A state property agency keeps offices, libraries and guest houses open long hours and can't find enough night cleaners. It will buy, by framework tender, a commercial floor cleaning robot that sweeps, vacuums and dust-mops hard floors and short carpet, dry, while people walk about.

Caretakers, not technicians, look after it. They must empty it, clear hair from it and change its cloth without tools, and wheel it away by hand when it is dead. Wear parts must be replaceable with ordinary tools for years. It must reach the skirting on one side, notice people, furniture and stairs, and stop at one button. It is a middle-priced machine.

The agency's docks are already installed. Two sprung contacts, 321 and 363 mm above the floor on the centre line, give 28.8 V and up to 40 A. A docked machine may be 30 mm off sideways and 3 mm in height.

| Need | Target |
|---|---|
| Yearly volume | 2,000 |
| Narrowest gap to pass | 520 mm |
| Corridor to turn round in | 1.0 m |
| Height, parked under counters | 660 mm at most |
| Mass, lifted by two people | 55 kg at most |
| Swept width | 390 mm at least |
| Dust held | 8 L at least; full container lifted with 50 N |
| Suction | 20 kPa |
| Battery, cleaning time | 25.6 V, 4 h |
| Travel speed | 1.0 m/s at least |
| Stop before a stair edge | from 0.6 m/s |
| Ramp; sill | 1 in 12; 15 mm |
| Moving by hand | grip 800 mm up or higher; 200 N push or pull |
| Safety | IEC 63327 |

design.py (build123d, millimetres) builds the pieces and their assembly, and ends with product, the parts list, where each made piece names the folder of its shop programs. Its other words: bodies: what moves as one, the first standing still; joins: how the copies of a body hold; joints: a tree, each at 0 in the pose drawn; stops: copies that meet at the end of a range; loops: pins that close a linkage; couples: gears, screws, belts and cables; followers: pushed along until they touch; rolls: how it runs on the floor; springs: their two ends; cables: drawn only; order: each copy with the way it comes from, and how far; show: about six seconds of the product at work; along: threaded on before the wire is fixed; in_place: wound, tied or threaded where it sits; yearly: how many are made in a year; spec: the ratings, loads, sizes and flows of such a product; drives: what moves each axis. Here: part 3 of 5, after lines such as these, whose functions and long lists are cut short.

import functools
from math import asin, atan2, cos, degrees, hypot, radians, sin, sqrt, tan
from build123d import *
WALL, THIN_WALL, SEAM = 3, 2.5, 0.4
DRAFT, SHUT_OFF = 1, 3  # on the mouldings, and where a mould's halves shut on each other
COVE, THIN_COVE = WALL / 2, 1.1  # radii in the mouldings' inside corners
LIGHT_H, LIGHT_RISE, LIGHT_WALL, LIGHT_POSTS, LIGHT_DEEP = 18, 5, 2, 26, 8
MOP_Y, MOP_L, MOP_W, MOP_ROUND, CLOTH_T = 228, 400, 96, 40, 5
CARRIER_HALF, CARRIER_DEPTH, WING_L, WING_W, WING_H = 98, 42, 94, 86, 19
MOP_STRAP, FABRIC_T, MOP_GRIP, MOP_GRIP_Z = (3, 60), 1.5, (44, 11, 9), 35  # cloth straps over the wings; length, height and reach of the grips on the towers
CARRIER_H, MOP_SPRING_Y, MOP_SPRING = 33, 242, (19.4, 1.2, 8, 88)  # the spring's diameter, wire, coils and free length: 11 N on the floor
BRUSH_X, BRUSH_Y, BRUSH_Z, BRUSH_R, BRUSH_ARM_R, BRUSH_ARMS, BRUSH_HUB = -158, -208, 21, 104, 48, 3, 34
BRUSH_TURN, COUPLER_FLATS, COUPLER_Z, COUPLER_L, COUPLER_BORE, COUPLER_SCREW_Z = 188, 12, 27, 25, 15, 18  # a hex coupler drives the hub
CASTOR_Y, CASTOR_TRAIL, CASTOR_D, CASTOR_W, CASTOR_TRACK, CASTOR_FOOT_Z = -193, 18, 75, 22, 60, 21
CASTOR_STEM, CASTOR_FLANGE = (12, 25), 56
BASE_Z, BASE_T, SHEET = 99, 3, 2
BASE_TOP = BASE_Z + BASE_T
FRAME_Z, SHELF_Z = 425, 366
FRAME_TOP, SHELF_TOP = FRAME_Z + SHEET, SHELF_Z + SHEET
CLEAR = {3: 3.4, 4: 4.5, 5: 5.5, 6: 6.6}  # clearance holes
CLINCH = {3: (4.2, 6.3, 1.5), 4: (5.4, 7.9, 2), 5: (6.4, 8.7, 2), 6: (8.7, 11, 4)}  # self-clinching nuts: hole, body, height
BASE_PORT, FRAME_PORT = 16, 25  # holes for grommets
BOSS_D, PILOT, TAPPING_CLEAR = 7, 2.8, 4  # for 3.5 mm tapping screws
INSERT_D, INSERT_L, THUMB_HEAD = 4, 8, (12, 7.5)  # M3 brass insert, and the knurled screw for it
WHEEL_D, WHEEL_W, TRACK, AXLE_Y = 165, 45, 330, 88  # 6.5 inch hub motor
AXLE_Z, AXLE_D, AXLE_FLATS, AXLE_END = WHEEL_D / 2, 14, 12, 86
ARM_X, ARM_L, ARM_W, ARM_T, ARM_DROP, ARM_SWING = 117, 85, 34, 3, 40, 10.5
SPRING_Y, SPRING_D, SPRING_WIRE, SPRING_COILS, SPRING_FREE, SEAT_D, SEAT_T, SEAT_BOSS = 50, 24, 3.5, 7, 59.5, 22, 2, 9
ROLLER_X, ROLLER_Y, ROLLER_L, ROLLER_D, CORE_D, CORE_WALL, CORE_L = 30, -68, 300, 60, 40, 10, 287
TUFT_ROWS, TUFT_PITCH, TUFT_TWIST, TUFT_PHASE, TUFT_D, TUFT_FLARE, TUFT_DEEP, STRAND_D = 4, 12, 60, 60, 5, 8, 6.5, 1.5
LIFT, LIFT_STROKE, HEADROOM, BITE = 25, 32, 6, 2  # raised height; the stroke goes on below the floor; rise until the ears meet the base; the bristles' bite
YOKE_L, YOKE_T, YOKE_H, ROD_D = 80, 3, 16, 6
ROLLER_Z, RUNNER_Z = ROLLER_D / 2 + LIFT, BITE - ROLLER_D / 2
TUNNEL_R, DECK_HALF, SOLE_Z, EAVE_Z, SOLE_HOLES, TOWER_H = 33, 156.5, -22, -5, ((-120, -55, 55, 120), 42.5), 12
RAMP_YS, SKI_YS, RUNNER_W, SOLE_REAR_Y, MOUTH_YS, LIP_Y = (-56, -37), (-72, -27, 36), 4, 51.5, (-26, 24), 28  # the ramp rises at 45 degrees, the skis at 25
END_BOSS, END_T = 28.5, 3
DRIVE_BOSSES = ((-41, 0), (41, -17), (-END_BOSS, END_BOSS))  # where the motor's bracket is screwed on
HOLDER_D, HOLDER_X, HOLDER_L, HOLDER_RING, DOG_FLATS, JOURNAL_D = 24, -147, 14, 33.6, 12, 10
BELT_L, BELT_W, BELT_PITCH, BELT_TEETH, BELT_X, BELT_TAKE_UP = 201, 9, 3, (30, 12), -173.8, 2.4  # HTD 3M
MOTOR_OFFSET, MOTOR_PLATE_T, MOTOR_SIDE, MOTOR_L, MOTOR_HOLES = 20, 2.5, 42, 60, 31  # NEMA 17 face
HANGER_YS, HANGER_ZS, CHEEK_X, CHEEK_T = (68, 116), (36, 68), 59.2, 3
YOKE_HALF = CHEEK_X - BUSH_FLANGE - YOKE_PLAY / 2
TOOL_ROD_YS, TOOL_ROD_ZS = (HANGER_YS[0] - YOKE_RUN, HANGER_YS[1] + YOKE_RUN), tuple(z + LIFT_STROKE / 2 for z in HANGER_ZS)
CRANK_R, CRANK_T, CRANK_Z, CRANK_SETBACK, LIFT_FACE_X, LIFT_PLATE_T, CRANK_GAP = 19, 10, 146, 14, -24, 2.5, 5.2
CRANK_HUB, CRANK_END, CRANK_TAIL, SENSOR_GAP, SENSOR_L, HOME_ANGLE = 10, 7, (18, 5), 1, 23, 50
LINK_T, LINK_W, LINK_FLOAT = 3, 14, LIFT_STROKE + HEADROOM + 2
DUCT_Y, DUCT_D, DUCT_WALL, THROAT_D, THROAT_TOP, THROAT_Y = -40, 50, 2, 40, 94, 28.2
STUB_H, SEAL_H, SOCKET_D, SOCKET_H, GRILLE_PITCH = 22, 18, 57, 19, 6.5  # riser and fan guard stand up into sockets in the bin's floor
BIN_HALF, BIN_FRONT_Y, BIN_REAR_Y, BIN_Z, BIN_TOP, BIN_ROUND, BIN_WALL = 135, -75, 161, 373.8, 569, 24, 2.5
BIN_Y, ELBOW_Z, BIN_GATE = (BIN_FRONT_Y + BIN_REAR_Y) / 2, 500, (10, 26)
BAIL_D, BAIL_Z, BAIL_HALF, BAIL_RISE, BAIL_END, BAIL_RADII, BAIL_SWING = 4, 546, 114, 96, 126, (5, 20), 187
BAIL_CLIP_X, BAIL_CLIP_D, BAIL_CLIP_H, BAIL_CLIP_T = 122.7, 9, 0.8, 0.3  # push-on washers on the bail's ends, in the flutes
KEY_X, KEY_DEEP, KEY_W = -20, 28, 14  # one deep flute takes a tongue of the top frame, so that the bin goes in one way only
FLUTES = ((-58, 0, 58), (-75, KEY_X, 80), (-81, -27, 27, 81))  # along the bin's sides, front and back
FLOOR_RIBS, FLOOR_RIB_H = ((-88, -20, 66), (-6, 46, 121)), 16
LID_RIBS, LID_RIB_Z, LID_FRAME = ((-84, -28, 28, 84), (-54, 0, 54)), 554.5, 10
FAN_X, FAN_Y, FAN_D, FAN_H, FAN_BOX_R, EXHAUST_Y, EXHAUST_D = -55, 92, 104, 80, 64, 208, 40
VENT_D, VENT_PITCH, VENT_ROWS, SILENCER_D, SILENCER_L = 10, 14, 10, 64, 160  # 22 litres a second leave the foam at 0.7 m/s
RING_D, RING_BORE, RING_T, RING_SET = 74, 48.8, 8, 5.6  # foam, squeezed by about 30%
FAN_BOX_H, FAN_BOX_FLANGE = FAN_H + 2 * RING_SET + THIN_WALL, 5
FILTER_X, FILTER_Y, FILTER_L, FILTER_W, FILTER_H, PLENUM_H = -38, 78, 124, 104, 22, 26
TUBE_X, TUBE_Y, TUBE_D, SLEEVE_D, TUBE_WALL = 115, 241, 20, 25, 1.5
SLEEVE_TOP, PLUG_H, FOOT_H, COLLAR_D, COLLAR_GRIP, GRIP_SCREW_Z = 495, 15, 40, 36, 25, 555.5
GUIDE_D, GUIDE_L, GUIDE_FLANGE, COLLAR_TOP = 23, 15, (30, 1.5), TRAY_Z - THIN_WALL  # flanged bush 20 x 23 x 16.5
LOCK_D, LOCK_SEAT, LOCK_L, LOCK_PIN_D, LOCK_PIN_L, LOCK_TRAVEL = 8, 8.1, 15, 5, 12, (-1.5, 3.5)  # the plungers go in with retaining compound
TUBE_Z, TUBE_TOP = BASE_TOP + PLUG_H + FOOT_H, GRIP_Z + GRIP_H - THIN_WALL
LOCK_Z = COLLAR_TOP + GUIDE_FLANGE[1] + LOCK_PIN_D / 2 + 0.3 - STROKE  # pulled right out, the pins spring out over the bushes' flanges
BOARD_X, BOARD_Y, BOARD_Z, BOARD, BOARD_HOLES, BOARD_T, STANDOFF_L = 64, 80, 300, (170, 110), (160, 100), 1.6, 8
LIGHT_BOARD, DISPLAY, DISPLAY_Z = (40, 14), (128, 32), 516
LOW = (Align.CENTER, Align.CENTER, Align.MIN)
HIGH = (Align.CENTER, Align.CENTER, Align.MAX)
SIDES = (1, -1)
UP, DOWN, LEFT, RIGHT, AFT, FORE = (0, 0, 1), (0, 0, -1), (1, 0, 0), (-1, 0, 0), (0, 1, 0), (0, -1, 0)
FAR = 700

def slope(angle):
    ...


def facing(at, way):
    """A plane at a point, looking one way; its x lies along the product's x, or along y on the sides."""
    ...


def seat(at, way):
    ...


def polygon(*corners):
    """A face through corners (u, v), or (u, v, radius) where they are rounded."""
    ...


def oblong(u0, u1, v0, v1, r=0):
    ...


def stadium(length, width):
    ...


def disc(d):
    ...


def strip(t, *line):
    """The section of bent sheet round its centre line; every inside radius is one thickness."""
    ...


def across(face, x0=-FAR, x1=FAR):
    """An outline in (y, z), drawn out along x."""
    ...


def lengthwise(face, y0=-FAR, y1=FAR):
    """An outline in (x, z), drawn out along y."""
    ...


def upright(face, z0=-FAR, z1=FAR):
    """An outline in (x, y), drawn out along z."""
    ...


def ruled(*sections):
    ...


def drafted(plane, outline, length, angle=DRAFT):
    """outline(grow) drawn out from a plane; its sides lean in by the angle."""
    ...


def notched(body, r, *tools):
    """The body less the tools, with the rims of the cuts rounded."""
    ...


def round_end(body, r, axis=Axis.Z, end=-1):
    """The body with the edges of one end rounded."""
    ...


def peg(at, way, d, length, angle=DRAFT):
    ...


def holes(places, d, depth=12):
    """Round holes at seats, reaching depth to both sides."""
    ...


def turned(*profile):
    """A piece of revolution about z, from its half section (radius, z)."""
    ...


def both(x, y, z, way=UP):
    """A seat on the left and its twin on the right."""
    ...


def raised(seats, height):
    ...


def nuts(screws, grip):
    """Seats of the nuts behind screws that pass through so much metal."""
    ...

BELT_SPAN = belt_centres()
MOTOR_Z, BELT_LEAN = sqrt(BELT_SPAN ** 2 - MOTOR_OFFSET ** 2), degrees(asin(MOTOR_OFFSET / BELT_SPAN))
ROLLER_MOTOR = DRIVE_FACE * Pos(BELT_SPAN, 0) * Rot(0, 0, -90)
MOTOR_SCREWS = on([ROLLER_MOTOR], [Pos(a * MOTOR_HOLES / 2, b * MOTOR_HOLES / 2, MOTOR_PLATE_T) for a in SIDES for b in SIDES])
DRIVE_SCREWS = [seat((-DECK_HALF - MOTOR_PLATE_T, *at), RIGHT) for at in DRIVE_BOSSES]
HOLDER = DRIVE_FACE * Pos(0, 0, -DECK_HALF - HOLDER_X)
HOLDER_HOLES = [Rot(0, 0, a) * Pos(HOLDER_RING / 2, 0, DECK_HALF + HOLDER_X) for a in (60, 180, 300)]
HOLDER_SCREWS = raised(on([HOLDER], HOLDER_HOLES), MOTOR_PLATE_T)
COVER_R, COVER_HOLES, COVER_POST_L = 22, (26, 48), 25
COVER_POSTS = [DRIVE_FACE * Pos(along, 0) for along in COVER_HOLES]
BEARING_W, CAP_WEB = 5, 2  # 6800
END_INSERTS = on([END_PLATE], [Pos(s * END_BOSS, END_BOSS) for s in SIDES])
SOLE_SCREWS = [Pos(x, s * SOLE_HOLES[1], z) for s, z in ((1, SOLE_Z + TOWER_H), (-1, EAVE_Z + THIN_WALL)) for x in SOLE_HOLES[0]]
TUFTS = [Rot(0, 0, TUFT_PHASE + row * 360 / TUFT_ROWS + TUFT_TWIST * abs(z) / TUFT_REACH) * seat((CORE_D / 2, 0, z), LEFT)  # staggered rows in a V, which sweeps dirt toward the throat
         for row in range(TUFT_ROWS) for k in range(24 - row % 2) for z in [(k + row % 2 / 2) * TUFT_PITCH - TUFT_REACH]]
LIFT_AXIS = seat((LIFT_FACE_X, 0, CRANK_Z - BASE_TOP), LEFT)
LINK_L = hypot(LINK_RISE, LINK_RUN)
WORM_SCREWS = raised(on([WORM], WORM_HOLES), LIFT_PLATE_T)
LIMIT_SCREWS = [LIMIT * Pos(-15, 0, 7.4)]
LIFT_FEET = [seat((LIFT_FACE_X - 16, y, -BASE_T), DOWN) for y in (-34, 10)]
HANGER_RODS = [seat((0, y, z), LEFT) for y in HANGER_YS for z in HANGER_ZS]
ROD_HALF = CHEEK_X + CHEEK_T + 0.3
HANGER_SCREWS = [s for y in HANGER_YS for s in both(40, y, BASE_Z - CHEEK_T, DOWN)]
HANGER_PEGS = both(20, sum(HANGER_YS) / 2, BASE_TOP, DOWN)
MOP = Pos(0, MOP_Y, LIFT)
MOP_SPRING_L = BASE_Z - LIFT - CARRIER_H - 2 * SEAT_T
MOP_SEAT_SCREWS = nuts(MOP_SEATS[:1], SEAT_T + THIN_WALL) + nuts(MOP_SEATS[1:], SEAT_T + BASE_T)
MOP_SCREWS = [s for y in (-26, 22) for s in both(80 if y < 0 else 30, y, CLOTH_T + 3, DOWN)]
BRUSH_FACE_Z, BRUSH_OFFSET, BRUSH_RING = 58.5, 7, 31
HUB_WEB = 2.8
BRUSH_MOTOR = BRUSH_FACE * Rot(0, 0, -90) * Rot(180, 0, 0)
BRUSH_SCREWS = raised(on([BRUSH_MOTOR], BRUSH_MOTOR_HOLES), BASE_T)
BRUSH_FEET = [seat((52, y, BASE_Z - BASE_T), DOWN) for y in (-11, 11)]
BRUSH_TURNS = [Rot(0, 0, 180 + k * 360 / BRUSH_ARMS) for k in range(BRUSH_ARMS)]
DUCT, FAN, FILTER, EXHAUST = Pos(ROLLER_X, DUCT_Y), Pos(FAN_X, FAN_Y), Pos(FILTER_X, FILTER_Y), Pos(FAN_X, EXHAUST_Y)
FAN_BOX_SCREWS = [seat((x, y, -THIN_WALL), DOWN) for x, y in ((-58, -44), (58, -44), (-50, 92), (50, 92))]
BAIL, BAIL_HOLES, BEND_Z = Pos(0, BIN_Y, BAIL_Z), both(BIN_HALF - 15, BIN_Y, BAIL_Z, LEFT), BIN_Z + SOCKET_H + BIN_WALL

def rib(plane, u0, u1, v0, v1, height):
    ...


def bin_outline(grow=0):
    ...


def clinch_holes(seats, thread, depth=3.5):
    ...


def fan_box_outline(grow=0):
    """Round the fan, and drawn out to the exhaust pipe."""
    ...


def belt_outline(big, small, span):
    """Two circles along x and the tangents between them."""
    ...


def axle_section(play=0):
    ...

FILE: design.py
def make_mop_spring():  # the room that its coils take
    return pipe(*MOP_SPRING[:2], MOP_SPRING_L)


def make_spring_seat():
    r = SPRING_D / 2 - SPRING_WIRE - 0.3
    return turned((PILOT / 2 + 0.05, -SEAT_T), (SEAT_D / 2, -SEAT_T), (SEAT_D / 2, 0), (r, 0), (r - 1, 4), (r - 2.6, 4), (r - 2.8, 0), (BOSS_D / 2 + 0.15, 0), (BOSS_D / 2, SEAT_BOSS), (PILOT / 2 - 0.06, SEAT_BOSS))


# ======== Roller deck


def arch(r, foot, lean=0):
    """A half circle on two legs, which spread by lean."""
    return Face(Wire([Edge.make_three_point_arc((r, 0), (0, r), (-r, 0)), *Wire.make_polygon([(-r, 0), (-r - lean, foot), (r + lean, foot), (r, 0)], close=False).edges()]))


def tunnel(grow, foot=SOLE_Z):
    return across(arch(TUNNEL_R + grow, foot, -foot * slope(0.6)))


def throat(grow, foot=SOLE_Z):
    return peg((0, THROAT_Y, foot), UP, THROAT_D + 2 * grow + (SOLE_Z - foot) * 2 * slope(0.55), THROAT_TOP - foot + (grow < 2), 0.55)


def ear(x, outline, z0):
    """An upright ear for the lift's rods, with draft on both cheeks."""
    middle, k = x * (CHEEK_X + CHEEK_T / 2), slope(0.55)
    return across(outline) & lengthwise(polygon(*[(middle + s * (CHEEK_T / 2 + 0.1 - k * h), z0 + h) for s, h in ((-1, -5), (1, -5), (1, 90), (-1, 90))]))


COMB_HALF, COMB_T, COMB_TIP, COMB_REAR = 143, 2, 21.5, 50.5  # its teeth reach 0.6 into the bristles
COMB_HOLE, COMB_SLOT = BOSS_D + 0.2, 10
TOWER_D, TOWER_BORE, WEB_CORE = 11.5, 7.4, (29, 22.3, 3.5)


def under_eave():
    return across(polygon((-FAR, -FAR), (-TUNNEL_R - 2, SOLE_Z - 30), (-TUNNEL_R - THIN_WALL, EAVE_Z, THIN_COVE), (-FAR, EAVE_Z)))


def comb_rebate(over=0):
    return upright(oblong(-COMB_HALF - 0.5, COMB_HALF + 0.5, 0, FAR), SOLE_Z - 1, SOLE_Z + COMB_T + over)


def end_holes():
    """Holes in the housing's ends, with the diameter of each."""
    return [(at * Pos(0, 0, -MOTOR_PLATE_T), PILOT) for at in DRIVE_SCREWS] + [(at, INSERT_D) for at in END_INSERTS]


def web_cores():
    """They hollow the webs under the three upper bosses."""
    return [(seat((s * DECK_HALF, k * WEB_CORE[0], WEB_CORE[1]), (s, 0, 0)), WEB_CORE[2]) for s, k in ((1, 1), (1, -1), (-1, -1))]


def tower_bores():
    return [peg(at.position, DOWN, TOWER_BORE, TOWER_H, -0.55) for at in raised(SOLE_SCREWS[:4], -THIN_WALL)]


def make_deck_housing():
    """A tunnel that the motor's bracket shuts on the right, and the end plate on the left."""
    rod_y, rod_zs = TOOL_ROD_YS[0] - ROLLER_Y, [z - ROLLER_Z for z in TOOL_ROD_ZS]
    top, flange = BASE_Z - HEADROOM - ROLLER_Z, SOLE_Z + 2 * COMB_T + 0.2
    outline = polygon((0, SOLE_Z), (rod_y + 9, SOLE_Z), (rod_y + 8, top, 8), (rod_y - 14, top, 8), (14, 30), (0, 30))
    with BuildPart() as deck:
        add(tunnel(THIN_WALL))
        add([throat(2), across(oblong(RAMP_YS[0], -TUNNEL_R, EAVE_Z - 2, EAVE_Z + THIN_WALL)), *[Pos(-ROLLER_X, 0) * ear(s, outline, SOLE_Z) for s in SIDES],
             across(polygon((TUNNEL_R, SOLE_Z), (COMB_REAR + 1, SOLE_Z), (COMB_REAR + 0.9, flange), (TUNNEL_R, flange)))])
        fillet(deck.edges(Select.NEW).filter_by_position(Axis.Z, flange - 0.1, top), THIN_COVE)
        for at, d in end_holes():
            (x, y, z), r = at.position, d / 2 + 2.4
            add(across(Pos(y, z) * arch(r, max(-20, (SOLE_Z + 1 if y > 0 else EAVE_Z) - z), 0.25), x, x * (1 - (INSERT_L + 4) / DECK_HALF)))
        for at in SOLE_SCREWS[:4]:
            add([peg(at.position, DOWN, TOWER_D, TOWER_H - COMB_T - 1, -0.6), rib(Plane.XY.offset(flange - 1), at.position.X - 2, at.position.X + 2, TUNNEL_R + 1, at.position.Y, TOWER_H - 4)])
        add(upright(oblong(-DECK_HALF, DECK_HALF, -FAR, FAR)), mode=Mode.INTERSECT)
        add([tunnel(0, SOLE_Z - 2), throat(0, SOLE_Z - 2), under_eave(), comb_rebate()], mode=Mode.SUBTRACT)
        add(tower_bores(), mode=Mode.SUBTRACT)
        holes(SOLE_SCREWS, TAPPING_CLEAR, 3)
        for at, d in end_holes() + web_cores():
            holes([at], d, INSERT_L + 1.5)
        for z in rod_zs:
            add(across(Pos(rod_y, z) * disc(ROD_D + 0.1)), mode=Mode.SUBTRACT)
    return deck.part


SOLE_INSIDE = ((RAMP_YS[0] + 3.5, EAVE_Z), (RAMP_YS[1] + 1, SOLE_Z), (SOLE_REAR_Y, SOLE_Z))


def make_soleplate():
    """The deck slides on its skis. A sill of 20 meets their slope or the ramp, and lifts the deck in its link's slot. The mouth is open on the left, to let the roller out."""
    under, (nose, toe, heel), (front, rear) = SOLE_Z - THIN_WALL, SKI_YS, MOUTH_YS
    tail = (SOLE_REAR_Y, SOLE_Z - 0.5), (SOLE_REAR_Y - 3, under)
    width = lambda half, lean: lengthwise(polygon((half, EAVE_Z), (-half, EAVE_Z), (lean - half, RUNNER_Z), (half - lean, RUNNER_Z)))
    with BuildPart() as sole:
        add(across(polygon(*SOLE_INSIDE, *tail, (heel + 7, under), (heel, RUNNER_Z, 6), (toe, RUNNER_Z, 6), (nose, EAVE_Z - 2), (nose, EAVE_Z))) - width(DECK_HALF - RUNNER_W, -0.25))
        add(across(polygon(*SOLE_INSIDE, *tail, (RAMP_YS[1], under, 3), (RAMP_YS[0], EAVE_Z - 0.6), (RAMP_YS[0], EAVE_Z))))
        add(width(DECK_HALF, 0.25), mode=Mode.INTERSECT)
        add(across(oblong(-6, 6, under, SOLE_Z), -DECK_HALF, 1 - DECK_HALF))  # a land for the mould's gate
        add(across(polygon((front, under + 4), (rear, under + 4), (rear, under + 2), (rear + 7, under - 5), (front - 0.3, under - 5)), 1 - ROLLER_L / 2), mode=Mode.SUBTRACT)
        for at in raised(SOLE_SCREWS, -THIN_WALL):
            add(peg(at.position, DOWN, BOSS_D - 0.2, 11 if at.position.Y > 0 else 14, -0.55) & across(polygon((RAMP_YS[0] + 2, EAVE_Z), (RAMP_YS[1] + 1, under + 1), (FAR, under + 1), (FAR, 0))))
            add(peg(at.position, DOWN, PILOT + 0.05, 8.5, 0.55), mode=Mode.SUBTRACT)
    return sole.part


def make_comb():
    """One round hole locates it; the other bosses stand in slots, since the moulded soleplate shrinks and swells along its length."""
    xs, y = SOLE_HOLES
    with BuildPart() as comb:
        with BuildSketch():
            add(oblong(-COMB_HALF, COMB_HALF, COMB_TIP, COMB_REAR, 1))
            with Locations((0, COMB_TIP)):
                with GridLocations(TUFT_PITCH, 0, 23, 1):
                    SlotOverall(16, 7, rotation=90, mode=Mode.SUBTRACT)
            with Locations(*[(x, y) for x in xs if x != xs[1]]):
                SlotOverall(COMB_SLOT, COMB_HOLE, mode=Mode.SUBTRACT)
        extrude(amount=COMB_T)
        holes([Pos(xs[1], y)], COMB_HOLE)
    return comb.part


LIP_H = SOLE_Z - THIN_WALL - RUNNER_Z
LIP = ((0, 0), (0, -LIP_H), (1.5, -LIP_H), (1.5, -1.5), (9, -1.5), (9, 0))


def make_lip():
    with BuildPart() as lip:
        extrude(Plane.YZ * polygon(*LIP), ROLLER_L / 2, both=True)
    return lip.part


CAP_SEAT, CAP_RIM, CAP_PLUG, DOG_DEEP, DOG_L, JOURNAL_L = 16, 8, CORE_D - 2 * CORE_WALL - 0.1, 13.5, 16.7, 33.2
CAP_COVE, CORE_CHAMFER = CAP_WEB / 2, 1.2  # the chamfer clears the radius at the root of each cap's plug
JOURNAL_FITS = (JOURNAL_D + 0.01, JOURNAL_D - 0.02)  # m5 under the bearings, and a slip fit for the pulley


def hexagon(flats):
    return polygon(*[(flats / sqrt(3) * cos(radians(a)), flats / sqrt(3) * sin(radians(a))) for a in range(0, 360, 60)])


def make_roller_shaft():
    """A stub that stays in the deck with its pulley; the roller plugs on to its hexagon. Its origin is the shoulder."""
    r, (fit, slip), corner = DOG_FLATS / 2, [d / 2 for d in JOURNAL_FITS], DOG_FLATS / sqrt(3) + 0.1
    with BuildPart() as shaft:
        extrude(hexagon(DOG_FLATS), FAR, both=True)
        add(turned((0, JOURNAL_L), (slip - 0.5, JOURNAL_L), (slip, JOURNAL_L - 0.5), (slip, HOLDER_L + 0.5), (fit, HOLDER_L), (fit, 0), (r - 0.1, 0), (r - 0.1, -1), (corner, -1), (corner, 3 - DOG_L),
                   (corner - 3, -DOG_L), (0, -DOG_L)), mode=Mode.INTERSECT)
    return shaft.part


def make_roller_core():
    r, bore, half = CORE_D / 2, CORE_D / 2 - CORE_WALL, CORE_L / 2
    end = [(bore, half - CORE_CHAMFER), (bore + CORE_CHAMFER, half), (r, half)]
    with BuildPart() as core:
        add(turned(*end, *[(x, -z) for x, z in end[::-1]]))
        holes(TUFTS, TUFT_D, TUFT_DEEP)
    return core.part


@functools.cache
def make_roller_tuft():
    """A fold of bristles, stapled into its hole; its filaments are drawn as six strands"""
    foot, spread = (TUFT_D - STRAND_D) / 2 - 0.1, (TUFT_FLARE - STRAND_D) / 2
    tip = sqrt(ROLLER_D ** 2 - TUFT_FLARE ** 2) / 2 - CORE_D / 2
    strand = ruled(Pos(foot, 0) * disc(STRAND_D), Pos(spread, 0, tip) * disc(STRAND_D))
    with BuildPart() as tuft:
        Cylinder(TUFT_D / 2, TUFT_DEEP, align=HIGH)
        with PolarLocations(0, 6):
            add(strand)
    return tuft.part


def cap_outside():
    """The half section that both caps share: a plug for the core, and a rim that makes a labyrinth against hair."""
    r, plug = CORE_D / 2, CAP_PLUG / 2
    return (plug - 0.7, -CAP_SEAT), (plug - 0.15, 0.6 - CAP_SEAT), (plug, 0, CAP_COVE), (r, 0), (r - 0.1, CAP_RIM), (r - 2, CAP_RIM), (r - 2.1, CAP_WEB, CAP_COVE)


def make_roller_cap():
    with BuildPart() as cap:
        add(turned((0, -CAP_SEAT), *cap_outside(), (0, CAP_WEB)))
        dog = drafted(Plane.XY.offset(-DOG_DEEP), lambda g: hexagon(DOG_FLATS + 0.2 + 2 * g), CAP_SEAT + 1, -0.55)
        add(dog.fillet(0.7, dog.edges() - dog.edges().group_by(Axis.Z)[-1]), mode=Mode.SUBTRACT)  # as round as the stub's corners allow
    return cap.part


BEARING_D, BEARING_STEP = 19, 17  # a shoulder of this bore touches the outer ring only


def make_idler_cap():
    fit, step, top = (BEARING_D - 0.1) / 2, BEARING_STEP / 2, CAP_WEB + BEARING_W
    return turned((step - 0.7, -CAP_SEAT), *cap_outside(), (HOLDER_D / 2, CAP_WEB, CAP_COVE), (HOLDER_D / 2 - 0.1, top), (fit + 0.4, top), (fit + 0.04, top - 0.8), (fit, CAP_WEB), (step, CAP_WEB), (step - 0.5, 0))


def make_end_plate():
    """Two thumb screws hold it, and its stub carries the roller's idle end."""
    r, seat_z, j = TUNNEL_R + THIN_WALL, CORE_L / 2 + CAP_WEB - DECK_HALF, JOURNAL_D / 2 - 0.05
    with BuildPart() as plate:
        with BuildSketch():
            add(arch(r, SOLE_Z))
            add(polygon((-r, SOLE_Z), (MOUTH_YS[0] + 3, RUNNER_Z, 6), (-MOUTH_YS[0] - 3, RUNNER_Z, 6), (r, SOLE_Z)))
            with Locations(*[(s * END_BOSS, END_BOSS) for s in SIDES]):
                Circle(THUMB_HEAD[0] / 2 + 0.8)
        extrude(amount=END_T)
        add(drafted(Plane.XY, lambda g: arch(TUNNEL_R - 0.2 + g, SOLE_Z + 2 - g), -3, 5) - upright(arch(TUNNEL_R - 2.2, -FAR)))  # pilot
        add(turned((15.5, 0), (15.4, seat_z + 1.5), (13.6, seat_z + 1.5), (13.5, 0)))  # runs in the cap's labyrinth
        add(turned((0, 0), (6.3, 0), (6.2, seat_z + BEARING_W + 0.3), (j, seat_z + BEARING_W + 0.3), (j, seat_z + 1), (j - 0.8, seat_z + 0.2), (0, seat_z + 0.2)))
        add(rib(Plane.XY.offset(END_T), -18, 18, 11, 13, 8))  # to pull it by
        add(peg((0, 0, END_T), DOWN, 6, END_T - seat_z - 2.5), mode=Mode.SUBTRACT)
        holes([Pos(s * END_BOSS, END_BOSS) for s in SIDES], CLEAR[3])
    return plate.part


HOLDER_FLANGE, BEARING_SEAT = (42, 4), BEARING_D - 0.01


def make_bearing_holder():
    """Two bearings carry the stub against the belt's pull."""
    r, step, fit, (flange, t), back = HOLDER_D / 2, BEARING_STEP / 2, BEARING_SEAT / 2, HOLDER_FLANGE, DECK_HALF + HOLDER_X
    with BuildPart() as holder:
        add(turned((fit, 0.4), (fit + 0.4, 0), (r, 0), (r, back - t), (flange / 2, back - t), (flange / 2, back), (r, back), (r, HOLDER_L - 0.5), (r - 0.5, HOLDER_L), (fit + 0.4, HOLDER_L),
                   (fit, HOLDER_L - 0.4), (fit, HOLDER_L - BEARING_W), (step, HOLDER_L - BEARING_W), (step, BEARING_W), (fit, BEARING_W)))
        holes(HOLDER_HOLES, 3)  # M3
    return holder.part


COVER_END, COVER_WALL = BELT_SPAN + MOTOR_SIDE / 2 + 3, 2
COVER_H = COVER_POST_L - MOTOR_PLATE_T + COVER_WALL


def cover_outline(grow=0):
    face = Rot(0, 0, 90) * arch(COVER_R + grow, -COVER_END - grow)
    return face.fillet_2d(5 + grow, face.vertices().group_by(Axis.X)[-1])


def make_motor_bracket():
    with BuildPart() as bracket:
        with BuildSketch(Plane.YZ.offset(-DECK_HALF)):
            add(arch(TUNNEL_R + THIN_WALL, SOLE_Z))
            add(Rot(0, 0, 90 - BELT_LEAN) * oblong(0, COVER_END + 1, -COVER_R - 1, COVER_R + 1, 6))
            add([Pos(y, z) * Rot(0, 0, 180 * (y > 0)) * Pos(10, 0) * stadium(30, 10) for y, z in DRIVE_BOSSES])
        extrude(amount=-MOTOR_PLATE_T)
        for place, d in [(ROLLER_MOTOR, 22.2), *[(screw, CLEAR[3]) for screw in MOTOR_SCREWS]]:  # the motor slides in slots to tension the belt
            add(across(Pos(place.position.Y, place.position.Z) * Rot(0, 0, 90 - BELT_LEAN) * stadium(d + BELT_TAKE_UP, d)), mode=Mode.SUBTRACT)
        holes([HOLDER], HOLDER_D + 0.2, HOLDER_L)
        holes(HOLDER_SCREWS, CLEAR[3], 3)
        holes(DRIVE_SCREWS, TAPPING_CLEAR, 3)
        clinch_holes(COVER_POSTS, 3)
    return bracket.part


def make_belt_cover():
    """Its rim lies on the bracket all round."""
    with BuildPart() as cover:
        add(drafted(Plane.XY, cover_outline, COVER_H))
        fillet(cover.edges().group_by(Axis.Z)[-1], 2.5)
        add(round_end(drafted(Plane.XY, lambda g: cover_outline(g - COVER_WALL), COVER_H - COVER_WALL), COVER_WALL / 2), mode=Mode.SUBTRACT)
        holes([Pos(along, 0, COVER_H) for along in COVER_HOLES], CLEAR[3], 3)
    return cover.part


# ======== Lifts


def make_hanger():
    x, top, (front, rear) = CHEEK_X + CHEEK_T / 2, BASE_Z - CHEEK_T / 2, HANGER_YS
    with BuildPart() as hanger:
        add(lengthwise(strip(CHEEK_T, (-x, HANGER_ZS[0] - 9), (-x, top), (x, top), (x, HANGER_ZS[0] - 9))))
        add(across(polygon((front - 10, 110), (front - 10, HANGER_ZS[0] - 9, 9), (rear + 10, HANGER_ZS[0] - 9, 9), (rear + 10, 110))), mode=Mode.INTERSECT)
        holes(HANGER_RODS, ROD_D + 0.2, 80)
        holes(HANGER_SCREWS, CLEAR[5], 4)
        holes(HANGER_PEGS, 4.2, 8)
    return hanger.part


@functools.cache
def make_yoke():
    x, top = YOKE_HALF - YOKE_T / 2, YOKE_H / 2 + 1.5 * YOKE_T
    with BuildPart() as yoke:
        add(lengthwise(strip(YOKE_T, (-x, 0), (-x, top), (x, top), (x, 0)), 22, YOKE_L - 30))
        for s in SIDES:
            add(across(Pos(YOKE_L / 2, 0) * stadium(YOKE_L + YOKE_H, YOKE_H), s * x - YOKE_T / 2, s * x + YOKE_T / 2))
        holes([seat((0, y, 0), LEFT) for y in (0, YOKE_L)], ROD_D + 2, 80)
    return yoke.part


ROD_END, ROD_GROOVE = 2.5, (5, 0.75)  # groove for DIN 6799 5


@functools.cache
def make_lift_rod():
    r, root, z, tip = ROD_D / 2, ROD_GROOVE[0] / 2, ROD_HALF + ROD_GROOVE[1], ROD_HALF + ROD_END
    end = [(r, ROD_HALF), (root, ROD_HALF), (root, z), (r, z), (r, tip - 0.5), (r - 0.5, tip), (0, tip)]
    return turned(*[(x, -z) for x, z in end[::-1]], *end)


@functools.cache
def make_lift_bracket():
    x, t = LIFT_FACE_X + LIFT_PLATE_T / 2, LIFT_PLATE_T / 2
    with BuildPart() as bracket:
        add(lengthwise(strip(LIFT_PLATE_T, (x, 100), (x, t), (x - 26, t))))
        add(across(polygon((-43, -5), (22, -5), (22, 87, 5), (-36, 87, 5), (-43, 70, 5))), mode=Mode.INTERSECT)
        holes([LIFT_AXIS], 14, 4)
        holes(WORM_SCREWS, CLEAR[4], 4)
        clinch_holes(nuts(LIMIT_SCREWS, 7.4 + LIFT_PLATE_T), 3)
        clinch_holes(nuts(LIFT_FEET, BASE_T + LIFT_PLATE_T), 5)
    return bracket.part


def crank_outline():
    return (belt_outline(CRANK_HUB, CRANK_END, CRANK_R) + Rot(0, 0, 180) * belt_outline(CRANK_HUB, CRANK_TAIL[1], CRANK_TAIL[0])).face()


@functools.cache
def make_crank():
    """Its tail passes the home sensor."""
    with BuildPart() as crank:
        extrude(crank_outline(), CRANK_T)
        holes([Pos()], 8)
        holes([Pos(CRANK_R, 0)], 5)  # M5
        add(peg((0, 0, CRANK_T / 2), AFT, 4, 20, 0), mode=Mode.SUBTRACT)  # M4 set screw
    return crank.part


@functools.cache
def make_lift_link():
    """At work the crank's pin floats in the slot: the tool rests on the floor, follows a dip of 5 or more, and rides up until its ears meet the base."""
    with BuildPart() as link:
        with BuildSketch():
            SlotCenterPoint((LINK_L / 2, 0), (0, 0), LINK_W)
            SlotCenterPoint((0.1 + LINK_FLOAT / 2, 0), (0.1, 0), ROD_D + 0.2, mode=Mode.SUBTRACT)
            with Locations((LINK_L, 0)):
                Circle(ROD_D / 2 + 1, mode=Mode.SUBTRACT)
        extrude(amount=LINK_T)
    return link.part


# ======== Mop

MOP_FLOOR = CLOTH_T + THIN_WALL
WINGS = [Rot(0, 0, a) * Pos(CARRIER_HALF + 2, 0, MOP_FLOOR) for a in (0, 180)]


def mop_outline(grow=0):
    return oblong(-MOP_L / 2 - grow, MOP_L / 2 + grow, -MOP_W / 2 - grow, MOP_W / 2 + grow, MOP_ROUND + grow)


def wing_outline(grow=0):
    y = WING_W / 2 + grow
    return polygon((-grow, -y, 6 + grow), (WING_L + grow, -y, 36 + grow), (WING_L + grow, y, 36 + grow), (-grow, y, 6 + grow))


def make_mop_plate():
    with BuildPart() as plate:
        add(drafted(Plane.XY.offset(CLOTH_T), lambda g: mop_outline(g - 1), THIN_WALL + 2.5))
        add(drafted(Plane.XY.offset(MOP_FLOOR), lambda g: mop_outline(g - 3), 3, -DRAFT), mode=Mode.SUBTRACT)
        for wing in WINGS:  # a tongue locates each wing for welding
            floor = Plane(wing).offset(-0.5)
            add(drafted(floor, lambda g: wing_outline(g - THIN_WALL - 0.1), 2.5, 6) - drafted(floor, lambda g: wing_outline(g - THIN_WALL - 1.7), 3, -DRAFT))
        for at in MOP_SCREWS:  # sunk seats
            foot = (at.position.X, at.position.Y, CLOTH_T)
            add(peg(foot, UP, 13, 3 + THIN_WALL, 5))
            add(peg(foot, UP, 8.5, 3, 5), mode=Mode.SUBTRACT)
        holes(MOP_SCREWS, TAPPING_CLEAR)
    return plate.part


def block(x0, x1, y0, y1, top, inset, r=6):
    """A drafted block on the mop plate, with rounded edges."""
    solid = drafted(Plane.XY.offset(MOP_FLOOR - inset), lambda g: oblong(x0 + inset - g, x1 - inset + g, y0 + inset - g, y1 - inset + g, r - inset + g), top - MOP_FLOOR, 2)
    return solid.fillet(3.2 - inset, solid.edges().group_by(Axis.Z)[-1])


TOWER = (52, CARRIER_HALF - 2, -8, CARRIER_DEPTH - 1, 44)


def carrier_body(inset):
    x0, x1, y0, y1, top = TOWER
    blocks = (block(-CARRIER_HALF, CARRIER_HALF, -CARRIER_DEPTH, CARRIER_DEPTH, 16, inset),
              block(-x1 + 6, x1 - 6, y0 + 3, y1 - 7, CARRIER_H, inset), block(x0, x1, y0, y1, top, inset), block(-x1, -x0, y0, y1, top, inset))
    body = blocks[0].fuse(*blocks[1:]).solid()
    return body if inset else body.fillet(THIN_COVE, new_edges(*blocks, combined=body))


def tower_windows(length=6):
    return [drafted(facing((s * (TOWER[0] + TOWER[1]) / 2, TOWER[3] - 4.5, 28), AFT), lambda g: oblong(-14 - g, 14 + g, -8 - g, 8 + g, 4 + g), length, -2) for s in SIDES]


def make_mop_carrier():
    rod_y, rod_zs, top = TOOL_ROD_YS[1] - MOP_Y, [z - LIFT for z in TOOL_ROD_ZS], BASE_Z - HEADROOM - LIFT
    with BuildPart() as carrier:
        add(carrier_body(0))
        add([ear(s, polygon((rod_y - 7.5, 13), (0, 13), (0, TOWER[4] - 2), (rod_y + 10, top, 7), (rod_y - 7, top, 7)), 14) for s in SIDES])
        fillet(carrier.edges(Select.NEW), THIN_COVE)
        add([carrier_body(THIN_WALL), *tower_windows()], mode=Mode.SUBTRACT)
        for at in MOP_SCREWS:
            x, y, z = at.position.X, at.position.Y, MOP_FLOOR + 3
            add(peg((x, y, z), UP, BOSS_D, 9 if y < 0 else 21, -0.6 if y > 0 else 0.6))
            add(peg((x, y, z), UP, PILOT, 10 if y < 0 else 19.5, 0.55), mode=Mode.SUBTRACT)
        holes([MOP.inverse() * MOP_SEAT_SCREWS[0]], TAPPING_CLEAR, 4)
        for z in rod_zs:
            add(across(Pos(rod_y, z) * disc(ROD_D + 0.1)), mode=Mode.SUBTRACT)
    return carrier.part


def wing_body(inset):
    body = drafted(Plane.XY.offset(-inset), lambda g: wing_outline(g - inset + inset * slope(6)), WING_H, 6)
    body = body.fillet(3.8 - inset, body.edges().group_by(Axis.Z)[-1])
    step = drafted(Plane.XY.offset(9 - inset), lambda g: oblong(WING_L - 22 - inset - g, 120, -30 - inset - g, 30 + inset + g, 10 + inset + g), 16, -12)  # at its tip
    step = round_end(step, THIN_COVE + inset, end=0)
    return notched(body, THIN_COVE, step) if inset == THIN_WALL else body - step


@functools.cache
def make_mop_wing():
    with BuildPart() as wing:
        add([wing_body(0), rib(Plane.XY, 0, 2, -3, 3, THIN_WALL)])  # an upright land for the gate on its inner wall
        add(wing_body(THIN_WALL), mode=Mode.SUBTRACT)
    return wing.part


@functools.cache
def make_mop_strap():
    def section(grow):
        y, top = MOP_W / 2 - 0.9 + grow, WING_H + 0.05 + grow
        half = [(y, -THIN_WALL), (y, 3 + grow / 4, 3 + grow), (WING_W / 2 - 1.6 + grow, top, 3.5 + grow)]
        return polygon(*half, *[(-c[0], *c[1:]) for c in half[::-1]])

    with BuildPart() as strap:
        add(across(section(FABRIC_T), *MOP_STRAP))
        add(across(section(0)), mode=Mode.SUBTRACT)
    return strap.part


MOP_GRIPS = both(TOWER[1] - (MOP_GRIP_Z - MOP_FLOOR) * slope(2), (TOWER[2] + TOWER[3]) / 2, MOP_GRIP_Z, (cos(radians(2)), 0, sin(radians(2))))


def mop_grip_body(inset):
    length, height, reach = MOP_GRIP
    body = drafted(Plane.XY.offset(-inset), lambda g: stadium(length + 2 * (g - inset), height + 2 * (g - inset)), reach, 2)
    return body.fillet(3 - inset, body.edges().group_by(Axis.Z)[-1])


@functools.cache
def make_mop_grip():
    with BuildPart() as grip:
        add(mop_grip_body(0))
        add(mop_grip_body(2), mode=Mode.SUBTRACT)
    return grip.part

# ======== Side brush

BRUSH_LINE = ((10, 28.5), (30, 25.2), (BRUSH_ARM_R, 16))  # the arms' middle: radius, height
TUFT_LINE = ((BRUSH_ARM_R - 7, 20.4), (70, 6), (BRUSH_R, 0.95))  # the floor bends the tips up; free, they hang 7 lower


def drooping(line, t):
    """A sector of a ring whose section is an arc of even depth through three points."""
    upper, lower = ([(r, z + s * t / 2) for r, z in line] for s in SIDES)
    section = Face(Wire([Edge.make_three_point_arc(*upper), Edge.make_line(upper[2], lower[2]), Edge.make_three_point_arc(*lower[::-1]), Edge.make_line(lower[0], upper[0])]))
    return Solid.revolve(Plane.XZ * section, 100, Axis.Z).rotate(Axis.Z, -50)


@functools.cache
def make_tuft():
    with BuildPart() as tuft:
        add(drooping(TUFT_LINE, 2.4))
        add(upright(polygon((30, -2.5), (BRUSH_R + 2, -8), (BRUSH_R + 2, 8), (30, 2.5))), mode=Mode.INTERSECT)
        for y in (-4, 0, 4):
            add(upright(polygon((68, y / 2 - 0.15), (BRUSH_R + 2, y - 0.6), (BRUSH_R + 2, y + 0.6), (68, y / 2 + 0.15))), mode=Mode.SUBTRACT)
    return tuft.part


def make_brush_hub():
    """A screw from below holds it on the coupler's hexagon."""
    r, top, boss_r = BRUSH_HUB / 2, BRUSH_FACE_Z - 6.5, COUPLER_FLATS / 2 + 3.5
    with BuildPart() as hub:
        add([turn * (drooping(BRUSH_LINE, 5.5) & upright(oblong(0, 60, -5.5, 5.5))) for turn in BRUSH_TURNS])
        add(turned((0, BRUSH_Z), (r - 2, BRUSH_Z, 6), (r, BRUSH_Z + 7), (r - 0.3, top), (0, top)))
        add(turned((0, COUPLER_Z + 14), (boss_r - 0.3, COUPLER_Z + 14), (boss_r, BRUSH_Z + 4), (r - 4, BRUSH_Z + 4, 1.5), (r - 3, top + 1), (0, top + 1)), mode=Mode.SUBTRACT)  # leaves a rim that keeps hair from the motor
        add(drafted(Plane.XY.offset(COUPLER_Z), lambda g: hexagon(COUPLER_FLATS + 2 * g), 15, -0.55), mode=Mode.SUBTRACT)
        add(peg((0, 0, COUPLER_Z - HUB_WEB), DOWN, 9.6, 4, -2), mode=Mode.SUBTRACT)
        holes([Pos(0, 0, COUPLER_Z)], CLEAR[4])
        add([turn * make_tuft() for turn in BRUSH_TURNS], mode=Mode.SUBTRACT)
    return hub.part


def make_brush_bracket():
    t, web, half = BASE_T / 2, 37, 20
    with BuildPart() as bracket:
        add(lengthwise(strip(BASE_T, (-20, BRUSH_FACE_Z - t), (web, BRUSH_FACE_Z - t), (web, BASE_Z - t), (61, BASE_Z - t)), -half, half))
        add(upright(polygon((-12.5, -half, 19), (70, -half), (70, half), (-12.5, half, 19))), mode=Mode.INTERSECT)
        holes([BRUSH_MOTOR], 12.3, 4)
        holes(BRUSH_SCREWS, CLEAR[3], 4)
        holes(BRUSH_FEET, CLEAR[5], 4)
    return bracket.part


# ======== Air path


def pipe(d, wall, length):
    return turned((d / 2 - wall, 0), (d / 2, 0), (d / 2, length), (d / 2 - wall, length))


CUFF_SEAT = 6
EXHAUST_Z = BASE_TOP + 1
RISER_L, EXHAUST_L = SHELF_TOP + STUB_H - BASE_TOP - CUFF_SEAT, SHELF_Z - FAN_BOX_H - EXHAUST_Z
VENTS = [Rot(0, 0, a) * seat((EXHAUST_D / 2, 0, (k + 1) * VENT_PITCH), LEFT) for a in range(0, 360, 90) for k in range(VENT_ROWS)]


def make_cuff():
    """It holds the riser. Its thin lip stands 0.3 to 0.8 clear of the deck's throat, and drags on it with less than 1 N where that swings aside."""
    r, tip = DUCT_D / 2, THROAT_D / 2 + 1.8
    return turned((r, -BASE_T), (r + 2.2, -BASE_T), (r + 2.2, 0), (r + 7, 0), (r + 7, 3), (r + 3, 3), (r + 3, 20), (r + 0.8, 20), (r - 0.6, 19), (r - 0.6, CUFF_SEAT), (r - 1.5, CUFF_SEAT),
                  (tip, -1), (tip + 1, -1), (r - 0.9, CUFF_SEAT - 2), (r - 0.2, CUFF_SEAT - 2))


def make_riser():
    return pipe(DUCT_D, DUCT_WALL, RISER_L)


def make_exhaust_pipe():
    """It vents through a foam sleeve into the body, which so stays free of dust; the air leaves slowly round the base's edge."""
    with BuildPart() as exhaust:
        add(pipe(EXHAUST_D, DUCT_WALL, EXHAUST_L))
        holes(VENTS, VENT_D, 2 * DUCT_WALL)
    return exhaust.part


SEAL_LIP_Z = 8


@functools.cache
def make_bin_seal():
    """The vacuum spreads its lip against the bin's socket, however the floor bows, and it puts no load on the lid."""
    r, tip = DUCT_D / 2 + 0.05, SOCKET_D / 2 + 0.5
    return turned((r, 0), (r + 1.3, 0), (r + 1.5, SEAL_LIP_Z + 4), (tip - 1, SEAL_LIP_Z), (tip, SEAL_LIP_Z), (r + 1.2, SEAL_H), (r, SEAL_H))


def make_fan_guard():
    """Its bars keep fingers and litter from the impeller while the bin is out."""
    r, bore = DUCT_D / 2, DUCT_D / 2 - DUCT_WALL
    with BuildPart() as guard:
        add(turned((bore + 0.1, -SHEET), (r - 0.15, -SHEET), (r - 0.15, 0), (r + 7, 0), (r + 7, 2), (r, 2, THIN_COVE), (r - 0.2, STUB_H), (bore - 0.2, STUB_H)))
        add([rib(Plane.XY.offset(STUB_H), x - 0.8, x + 0.8, -r, r, -5) & upright(disc(DUCT_D - DUCT_WALL)) for k in range(-3, 3) for x in [(k + 0.5) * GRILLE_PITCH]])
    return guard.part


def make_ring():
    return pipe(RING_D, (RING_D - RING_BORE) / 2, RING_T)


def make_fan_box():
    span, floor = EXHAUST_Y - FAN_Y, THIN_WALL - FAN_BOX_H
    with BuildPart() as box:
        add(drafted(Plane.XY, fan_box_outline, -FAN_BOX_H))
        fillet(box.edges().group_by(Axis.Z)[0], 4)
        with BuildSketch():
            add(fan_box_outline(FAN_BOX_FLANGE))
            with Locations(*[(p.position.X, p.position.Y) for p in FAN_BOX_SCREWS]):
                Circle(16)
        extrude(amount=-THIN_WALL)
        room = drafted(Plane.XY.offset(1), lambda g: fan_box_outline(g - THIN_WALL), floor - 1)
        add(room.fillet(1.5, room.edges().group_by(Axis.Z)[0]), mode=Mode.SUBTRACT)
        add(Pos(0, 0, floor) * pipe(RING_D + 4.4, 2, 3))  # holds the fan's lower ring
        add(peg((0, span, floor), DOWN, EXHAUST_D - 2 * DUCT_WALL, 12, 0.55))
        add(peg((0, span, floor + 1), DOWN, EXHAUST_D - 8, 15, 0.55), mode=Mode.SUBTRACT)
        holes(FAN_BOX_SCREWS, CLEAR[4], 3)
        holes([Pos(0, 0, floor)], 16, 4)  # the fan's leads
    return box.part


@functools.cache
def bin_body(inset):
    """Flutes stiffen the walls against 20 kPa; the lid's frame rests on their steps and props the rim."""
    body = drafted(Plane.XY.offset(BIN_TOP + inset), lambda g: bin_outline(g - inset), BIN_Z - BIN_TOP)
    body = body.fillet(5 - inset, body.edges().group_by(Axis.Z)[0])

    def flute(x, y, turn, deep, width, top, foot=BIN_Z - 10):
        outline = lambda g: Pos(x, y) * Rot(0, 0, turn) * Pos(20, 0) * stadium(2 * (20 + deep + inset + g), width + 2 * (inset + g))
        return drafted(Plane.XY.offset(top - BIN_WALL + inset), outline, foot - top, -DRAFT)

    sides, front, back = FLUTES
    places = [(s * BIN_HALF, BIN_Y + y, 90 - 90 * s) for s in SIDES for y in sides] + [(x, BIN_FRONT_Y, -90) for x in front] + [(x, BIN_REAR_Y, 90) for x in back]
    body = body.cut(*[flute(*place, 14, 18, LID_RIB_Z - 0.3) for place in places], flute(KEY_X, BIN_FRONT_Y, -90, KEY_DEEP, KEY_W + 5, BAIL_Z - BAIL_D / 2))
    return body.cut(*[flute(*place, LID_FRAME - BIN_WALL - 1, 10, BIN_TOP - 3, LID_RIB_Z - 8) for place in places])


def make_bin():
    floor = BIN_Z + BIN_WALL
    filter_seat = lambda g: FILTER * oblong(0.4 - FILTER_L / 2 - g, FILTER_L / 2 - 0.4 + g, 0.4 - FILTER_W / 2 - g, FILTER_W / 2 - 0.4 + g, 3.6 + g)
    with BuildPart() as bin_:
        add(bin_body(0))
        add(bin_body(BIN_WALL), mode=Mode.SUBTRACT)
        add(drafted(Plane.XY.offset(floor - 0.5), lambda g: filter_seat(g + 2.3), PLENUM_H + 10.5))
        add(drafted(Plane.XY.offset(floor), lambda g: filter_seat(g - 0.3), PLENUM_H + 11, -0.55), mode=Mode.SUBTRACT)
        ground, (xs, ys) = Plane.XY.offset(floor - 0.5), FLOOR_RIBS
        ribs = [rib(ground, x - 1, x + 1, BIN_FRONT_Y + 22, BIN_REAR_Y - 22, FLOOR_RIB_H) for x in xs] + [rib(ground, 32 - BIN_HALF, BIN_HALF - 32, y - 1, y + 1, FLOOR_RIB_H) for y in ys]
        rests = [(FILTER_X + a * 36, FILTER_Y + b * (FILTER_W / 2 - 4)) for a in SIDES for b in SIDES]  # they hold the filter over its plenum
        add([solid & bin_body(BIN_WALL / 2) for solid in ribs] + [rib(ground, x - 1.2, x + 1.2, y - 4.5, y + 4.5, PLENUM_H + 0.5) for x, y in rests])
        for at, height in ((DUCT, SOCKET_H + BIN_WALL), (FAN, SOCKET_H)):  # sockets for the riser and the fan guard
            x, y = at.position.X, at.position.Y
            add(peg((x, y, floor - 0.5), UP, SOCKET_D + 2 * BIN_WALL, height - BIN_WALL + 0.5, 0.55) & bin_body(BIN_WALL / 2))
            add([peg((x, y, BIN_Z), UP, SOCKET_D, SOCKET_H, 0.55), peg((x, y, BIN_Z), UP, SOCKET_D + 2, 1.5, 40)], mode=Mode.SUBTRACT)
        add(peg((ROLLER_X, DUCT_Y, BEND_Z - 0.5), UP, DUCT_D - 2 * DUCT_WALL + 0.8, 16, 0.55))  # spigot for the bend
        add(peg((ROLLER_X, DUCT_Y, BEND_Z - 4), UP, DUCT_D - 8.5, 22, 0.55), mode=Mode.SUBTRACT)
        for x, y in [(s * (BIN_HALF - 22), y) for s in SIDES for y in (BIN_FRONT_Y + 22, BIN_REAR_Y - 22)]:  # feet
            add(peg((x, y, BIN_Z + 0.5), DOWN, 12, BIN_Z + 0.5 - SHELF_TOP, 2) - peg((x, y, BIN_Z), DOWN, 8.5, 8, -2))
        add(peg((*BIN_GATE, BIN_Z + 0.5), DOWN, 4.5, BIN_Z + 0.5 - SHELF_TOP, 2))  # where the mould is fed
        holes(BAIL_HOLES, BAIL_D + 0.3, 5)
    return bin_.part


def make_bin_handle():
    """A wire bail; its legs spring into the bin's side flutes, where push-on washers keep them while a full bin bows it. It folds forward, clear of the bag."""
    near_r, far_r = BAIL_RADII
    half = polygon((BAIL_END, 0), (BAIL_HALF, 0, near_r), (BAIL_HALF, -BAIL_RISE, far_r), (0, -BAIL_RISE), (0, -2 * BAIL_RISE), (BAIL_END, -2 * BAIL_RISE))
    path = Wire([edge for edge in half.edges() if edge.center().Y > -BAIL_RISE - 1 and edge.center().X < BAIL_END - 1])
    with BuildPart() as handle:
        sweep(facing((BAIL_END, 0, 0), LEFT) * disc(BAIL_D), path)
        mirror(about=Plane.YZ)
    return handle.part


# ======== Handle

PLUG_SEAT = 22.5
PLUG_D, COLLAR_H, COLLAR_BORES = PLUG_SEAT + 0.06, COLLAR_TOP - SLEEVE_TOP + COLLAR_GRIP, (SLEEVE_D + 0.15, TUBE_D + 0.4)
FOOT_D, FOOT_BORE, FOOT_SPIGOT, SPIGOT_D, FOOT_PIN_Z = SLEEVE_D - 2 * TUBE_WALL - 0.4, 10, 44, TUBE_D - 2 * TUBE_WALL - 0.2, 16


def make_handle_sleeve():
    with BuildPart() as sleeve:
        add(pipe(SLEEVE_D, TUBE_WALL, SLEEVE_TOP - BASE_TOP))
        holes([Pos()], PLUG_SEAT, PLUG_H)
    return sleeve.part


def make_sleeve_plug():
    r = PLUG_D / 2
    return turned((3, 0), (r, 0), (r, PLUG_H - 1), (r - 0.5, PLUG_H), (3, PLUG_H))  # M6


@functools.cache
def make_handle_tube():
    with BuildPart() as tube:
        add(pipe(TUBE_D, TUBE_WALL, TUBE_TOP - TUBE_Z))
        holes([seat((0, 0, LOCK_Z - TUBE_Z), LEFT)], LOCK_D + 0.2)
        holes([seat((0, 0, FOOT_PIN_Z), AFT)], 3)
        add(peg((0, 0, GRIP_SCREW_Z - TUBE_Z), AFT, PILOT, TUBE_D, 0), mode=Mode.SUBTRACT)
    return tube.part


def make_handle_foot():
    r, plug, bore = FOOT_D / 2, SPIGOT_D / 2, FOOT_BORE / 2
    with BuildPart() as foot:
        add(turned((bore, -FOOT_H), (r - 0.8, -FOOT_H), (r, 0.8 - FOOT_H), (r, 0), (plug, 0), (plug, FOOT_SPIGOT - 1), (plug - 0.6, FOOT_SPIGOT), (bore, FOOT_SPIGOT)))
        holes([seat((0, 0, FOOT_PIN_Z), AFT)], 2.95)
        holes([seat((0, 0, LOCK_Z - TUBE_Z), LEFT)], LOCK_SEAT)
    return foot.part


@functools.cache
def make_handle_collar():
    r, bore, guide = COLLAR_D / 2, COLLAR_BORES[0] / 2, COLLAR_BORES[1] / 2
    return turned((bore, 0.6), (bore + 0.6, 0), (r - 0.5, 0), (r, 0.5), (r, COLLAR_H - 0.5), (r - 0.5, COLLAR_H), (GUIDE_D / 2 + 0.5, COLLAR_H), (GUIDE_D / 2, COLLAR_H - 0.5),
                  (GUIDE_D / 2, COLLAR_H - GUIDE_L - 0.3), (guide, COLLAR_H - GUIDE_L - 0.3), (guide, COLLAR_GRIP), (bore, COLLAR_GRIP))


# ======== Circuit boards


def make_main_board():
    with BuildPart() as board:
        extrude(oblong(-BOARD[0] / 2, BOARD[0] / 2, -BOARD[1] / 2, BOARD[1] / 2, 3), BOARD_T)
        holes([Pos(a * BOARD_HOLES[0] / 2, b * BOARD_HOLES[1] / 2) for a in (-1, 0, 1) for b in SIDES], 3.2)
    return board.part


@functools.cache
def make_light_board():
    with BuildPart() as board:
        extrude(oblong(-LIGHT_BOARD[0] / 2, LIGHT_BOARD[0] / 2, -LIGHT_BOARD[1] / 2, LIGHT_BOARD[1] / 2, 2), BOARD_T)
        holes(both(LIGHT_POSTS / 2, 0, 0), 2.7)
    return board.part


# ======== Bought parts

BUTTON_HEADS = {3: (5.7, 1.65, 2), 4: (7.6, 2.2, 2.5), 5: (9.5, 2.75, 3), 6: (10.5, 3.3, 4)}  # ISO 7380: head, height, key
PAN_HEADS = {2.2: (4.2, 1.8), 3.5: (6.6, 2.9)}


def socket(z, key, depth):
    extrude(Plane.XY.offset(z) * hexagon(key), -depth, mode=Mode.SUBTRACT)


@functools.cache
def make_screw(d, length):
    head, h, key = BUTTON_HEADS[d]
    with BuildPart() as screw:
        add(turned((0, -length), (d * 0.38, -length), (d / 2, d * 0.12 - length), (d / 2, 0), (head / 2, 0), (head / 2, 0.15 * h), (head * 0.42, 0.55 * h), (head * 0.24, h), (0, h)))
        socket(h, key, 0.6 * h)
    return screw.part


@functools.cache
def make_tapping_screw(d, length):
    head, h = PAN_HEADS[d]
    with BuildPart() as screw:
        add(turned((0, -length), (d / 10, -length), (d / 2, 0.8 * d - length), (d / 2, 0), (head / 2, 0), (head / 2, 0.58 * h), (head * 0.34, h), (0, h)))
        for size in ((head / 2, d / 5), (d / 5, head / 2)):
            with Locations((0, 0, h)):
                Box(*size, h, mode=Mode.SUBTRACT)
    return screw.part


def make_set_screw(d, length):
    with BuildPart() as screw:
        add(turned((0, -length), (d * 0.38, -length), (d / 2, d * 0.12 - length), (d / 2, 0), (0, 0)))
        socket(0, d / 2, 2)
    return screw.part


@functools.cache
def make_thumb_screw():
    r, h = THUMB_HEAD[0] / 2, THUMB_HEAD[1]
    return turned((0, -10), (1.1, -10), (1.5, -9.6), (1.5, 0), (3, 0), (3, h - 2.5), (r, h - 2.5), (r, h - 0.4), (r - 0.4, h), (0, h))


@functools.cache
def make_insert():
    return turned((1.5, -INSERT_L), (INSERT_D / 2, -INSERT_L), (INSERT_D / 2, 0), (1.5, 0))


@functools.cache
def make_stud():
    return turned((0, 0), (2, 0), (2, 7.5), (1.55, 8), (0, 8))


def make_coupler():
    """It stands on its tapped end; the motor's shaft goes in from above."""
    with BuildPart() as coupler:
        extrude(hexagon(COUPLER_FLATS), COUPLER_L)
        holes([Pos(0, 0, COUPLER_L)], 6.02, COUPLER_BORE)
        holes([Pos()], 4, COUPLER_L - COUPLER_BORE - 1)
        add(peg((0, 0, COUPLER_SCREW_Z), AFT, 4, COUPLER_FLATS, 0), mode=Mode.SUBTRACT)
    return coupler.part


SHOULDER_L = 5


@functools.cache
def make_shoulder_screw():
    """It stands on the face that it is screwed into."""
    with BuildPart() as screw:
        add(turned((0, -9.5), (2, -9.5), (2.5, -9), (2.5, 0), (2.99, 0), (2.99, SHOULDER_L), (5, SHOULDER_L), (5, SHOULDER_L + 4.5), (0, SHOULDER_L + 4.5)))
        socket(SHOULDER_L + 4.5, 3, 2.4)
    return screw.part


@functools.cache
def make_clinch_nut(d):
    hole, body, h = CLINCH[d]
    return turned((d / 2, -0.9), (hole / 2, -0.9), (hole / 2, 0), (body / 2, 0), (body / 2, h), (d / 2, h))


@functools.cache
def make_standoff(length):
    return pipe(CLINCH[3][0], (CLINCH[3][0] - 3) / 2, length)


def make_hex_nut(d, flats, height):
    with BuildPart() as nut:
        with BuildSketch():
            RegularPolygon(flats / 2, 6, major_radius=False)
            Circle(d / 2, mode=Mode.SUBTRACT)
        extrude(amount=height)
    return nut.part


def make_grommet(hole, t, bore, flange):
    r, lip = hole / 2 + 0.1, 2
    return turned((bore / 2, -lip, 0.8), (flange / 2, -lip, 0.8), (flange / 2, 0), (r, 0), (r, t), (flange / 2, t), (flange / 2, t + lip, 0.8), (bore / 2, t + lip, 0.8))


def make_push_in_grommet():
    """Its tapered lip goes through the thick base from one side."""
    r, lip = BASE_PORT / 2, 2
    return turned((r - 2.5, -lip, 1), (r - 0.5, -lip), (r + 1.4, 0), (r + 0.2, 0), (r + 0.2, BASE_T), (r + 2.5, BASE_T), (r + 2.5, BASE_T + lip, 1), (r - 2.5, BASE_T + lip, 1))


def make_lock_nut(d, flats, height):
    with BuildPart() as nut:
        add(make_hex_nut(d, flats, height))
        add(turned((d / 2, height), (0.47 * flats, height), (0.4 * flats, height + 0.3 * d), (d / 2, height + 0.3 * d)))
    return nut.part


@functools.cache
def make_e_clip(groove, outside, t):
    with BuildPart() as clip:
        with BuildSketch():
            Circle(outside / 2)
            Circle(groove / 2, mode=Mode.SUBTRACT)
            add(polygon((0, -0.41 * groove), (outside, -0.45 * groove), (outside, 0.45 * groove), (0, 0.41 * groove)), mode=Mode.SUBTRACT)
        extrude(amount=t)
    return clip.part


@functools.cache
def make_push_on_washer():
    """Its rim stands on z = 0, and its teeth lean toward the wire's end; they are drawn as one cone"""
    r, rim, bore, h, t = BAIL_CLIP_D / 2, BAIL_CLIP_D / 2 - 1, BAIL_D / 2 - 0.02, BAIL_CLIP_H, BAIL_CLIP_T
    return turned((r, 0), (r, t), (rim, t), (bore, h), (bore, h - t), (rim, 0))


@functools.cache
def make_bush(bore, outside, length, flange, t=1):
    """Its flange stands on z = 0, the sleeve points down."""
    r = bore / 2 + (0.02 if bore < 18 else 0.05)
    return turned((r, t), (flange / 2, t), (flange / 2, 0), (outside / 2, 0), (outside / 2, t + 0.5 - length), (outside / 2 - 0.3, t - length), (r, t - length))


RELEASE_X, RELEASE_REACH = 138.5, 20  # the brake's Bowden cable enters the stator from below
BOWDEN_D, BOWDEN_R, BOWDEN_TOE = 4, 35, 5  # its loop under the axle hangs no lower than the flanks, and turns in, away from the tyre


@functools.cache
def make_hub_axle():
    shoulder, end = ARM_X + (ARM_W - TRACK) / 2, AXLE_END - TRACK / 2
    with BuildPart() as axle:
        extrude(Plane.XY.offset(shoulder) * axle_section(), end - shoulder)
        add(turned((0, shoulder), (10, shoulder), (10, -14), (58, -14), (58, 14), (10, 14), (10, 18), (0, 18)))  # stator
        add(peg((0, 0, RELEASE_X - TRACK / 2), FORE, 6, RELEASE_REACH, 0))
    return axle.part


def make_hub_rotor():
    w = WHEEL_W / 2
    return turned((10.1, 1 - w), (22, 1 - w), (26, 3 - w), (66, 3 - w), (70, 1 - w), (70, w - 1), (66, w - 3), (26, w - 3), (22, w - 1), (0, w - 1), (0, 18.5), (10.1, 18.5), (10.1, 15), (59, 15), (59, -15), (10.1, -15))


def make_tyre():
    w, r = WHEEL_W / 2, WHEEL_D / 2
    return turned((70, -w), (r, -w, 9), (r, w, 9), (70, w))


def make_castor_plate():
    with BuildPart() as plate:
        Cylinder(CASTOR_FLANGE / 2, 4, align=HIGH)
        Cylinder(CASTOR_STEM[0] / 2, CASTOR_STEM[1], align=LOW)
        Cylinder(20, 10, align=HIGH)
        Cylinder(8, 22, align=HIGH)
    return plate.part


def make_castor_fork():
    y, z, foot = -CASTOR_TRAIL, CASTOR_D / 2 - BASE_Z, CASTOR_FOOT_Z - BASE_Z
    roof, legs = z + CASTOR_D / 2 + 3, [s * CASTOR_TRACK / 2 + k * (CASTOR_W / 2 + 2.5) for s in SIDES for k in SIDES]
    with BuildPart() as fork:
        add(upright(disc(42), roof, -10.1))
        add(upright(oblong(-max(legs) - 1, max(legs) + 1, y - 18, y + 30, 8), roof, roof + 3))
        for x in legs:
            add(across(polygon((y - 9, foot, 8), (y + 9, foot, 8), (y + 20, roof + 1), (y - 10, roof + 1)), x - 1, x + 1))
        add(Pos(0, y) * turned((0, foot), (11, foot, 10), (11, roof + 1), (0, roof + 1)))
        add(across(Pos(y, z) * disc(8), min(legs), max(legs)))
        add(upright(disc(16.1), -22.1), mode=Mode.SUBTRACT)
    return fork.part
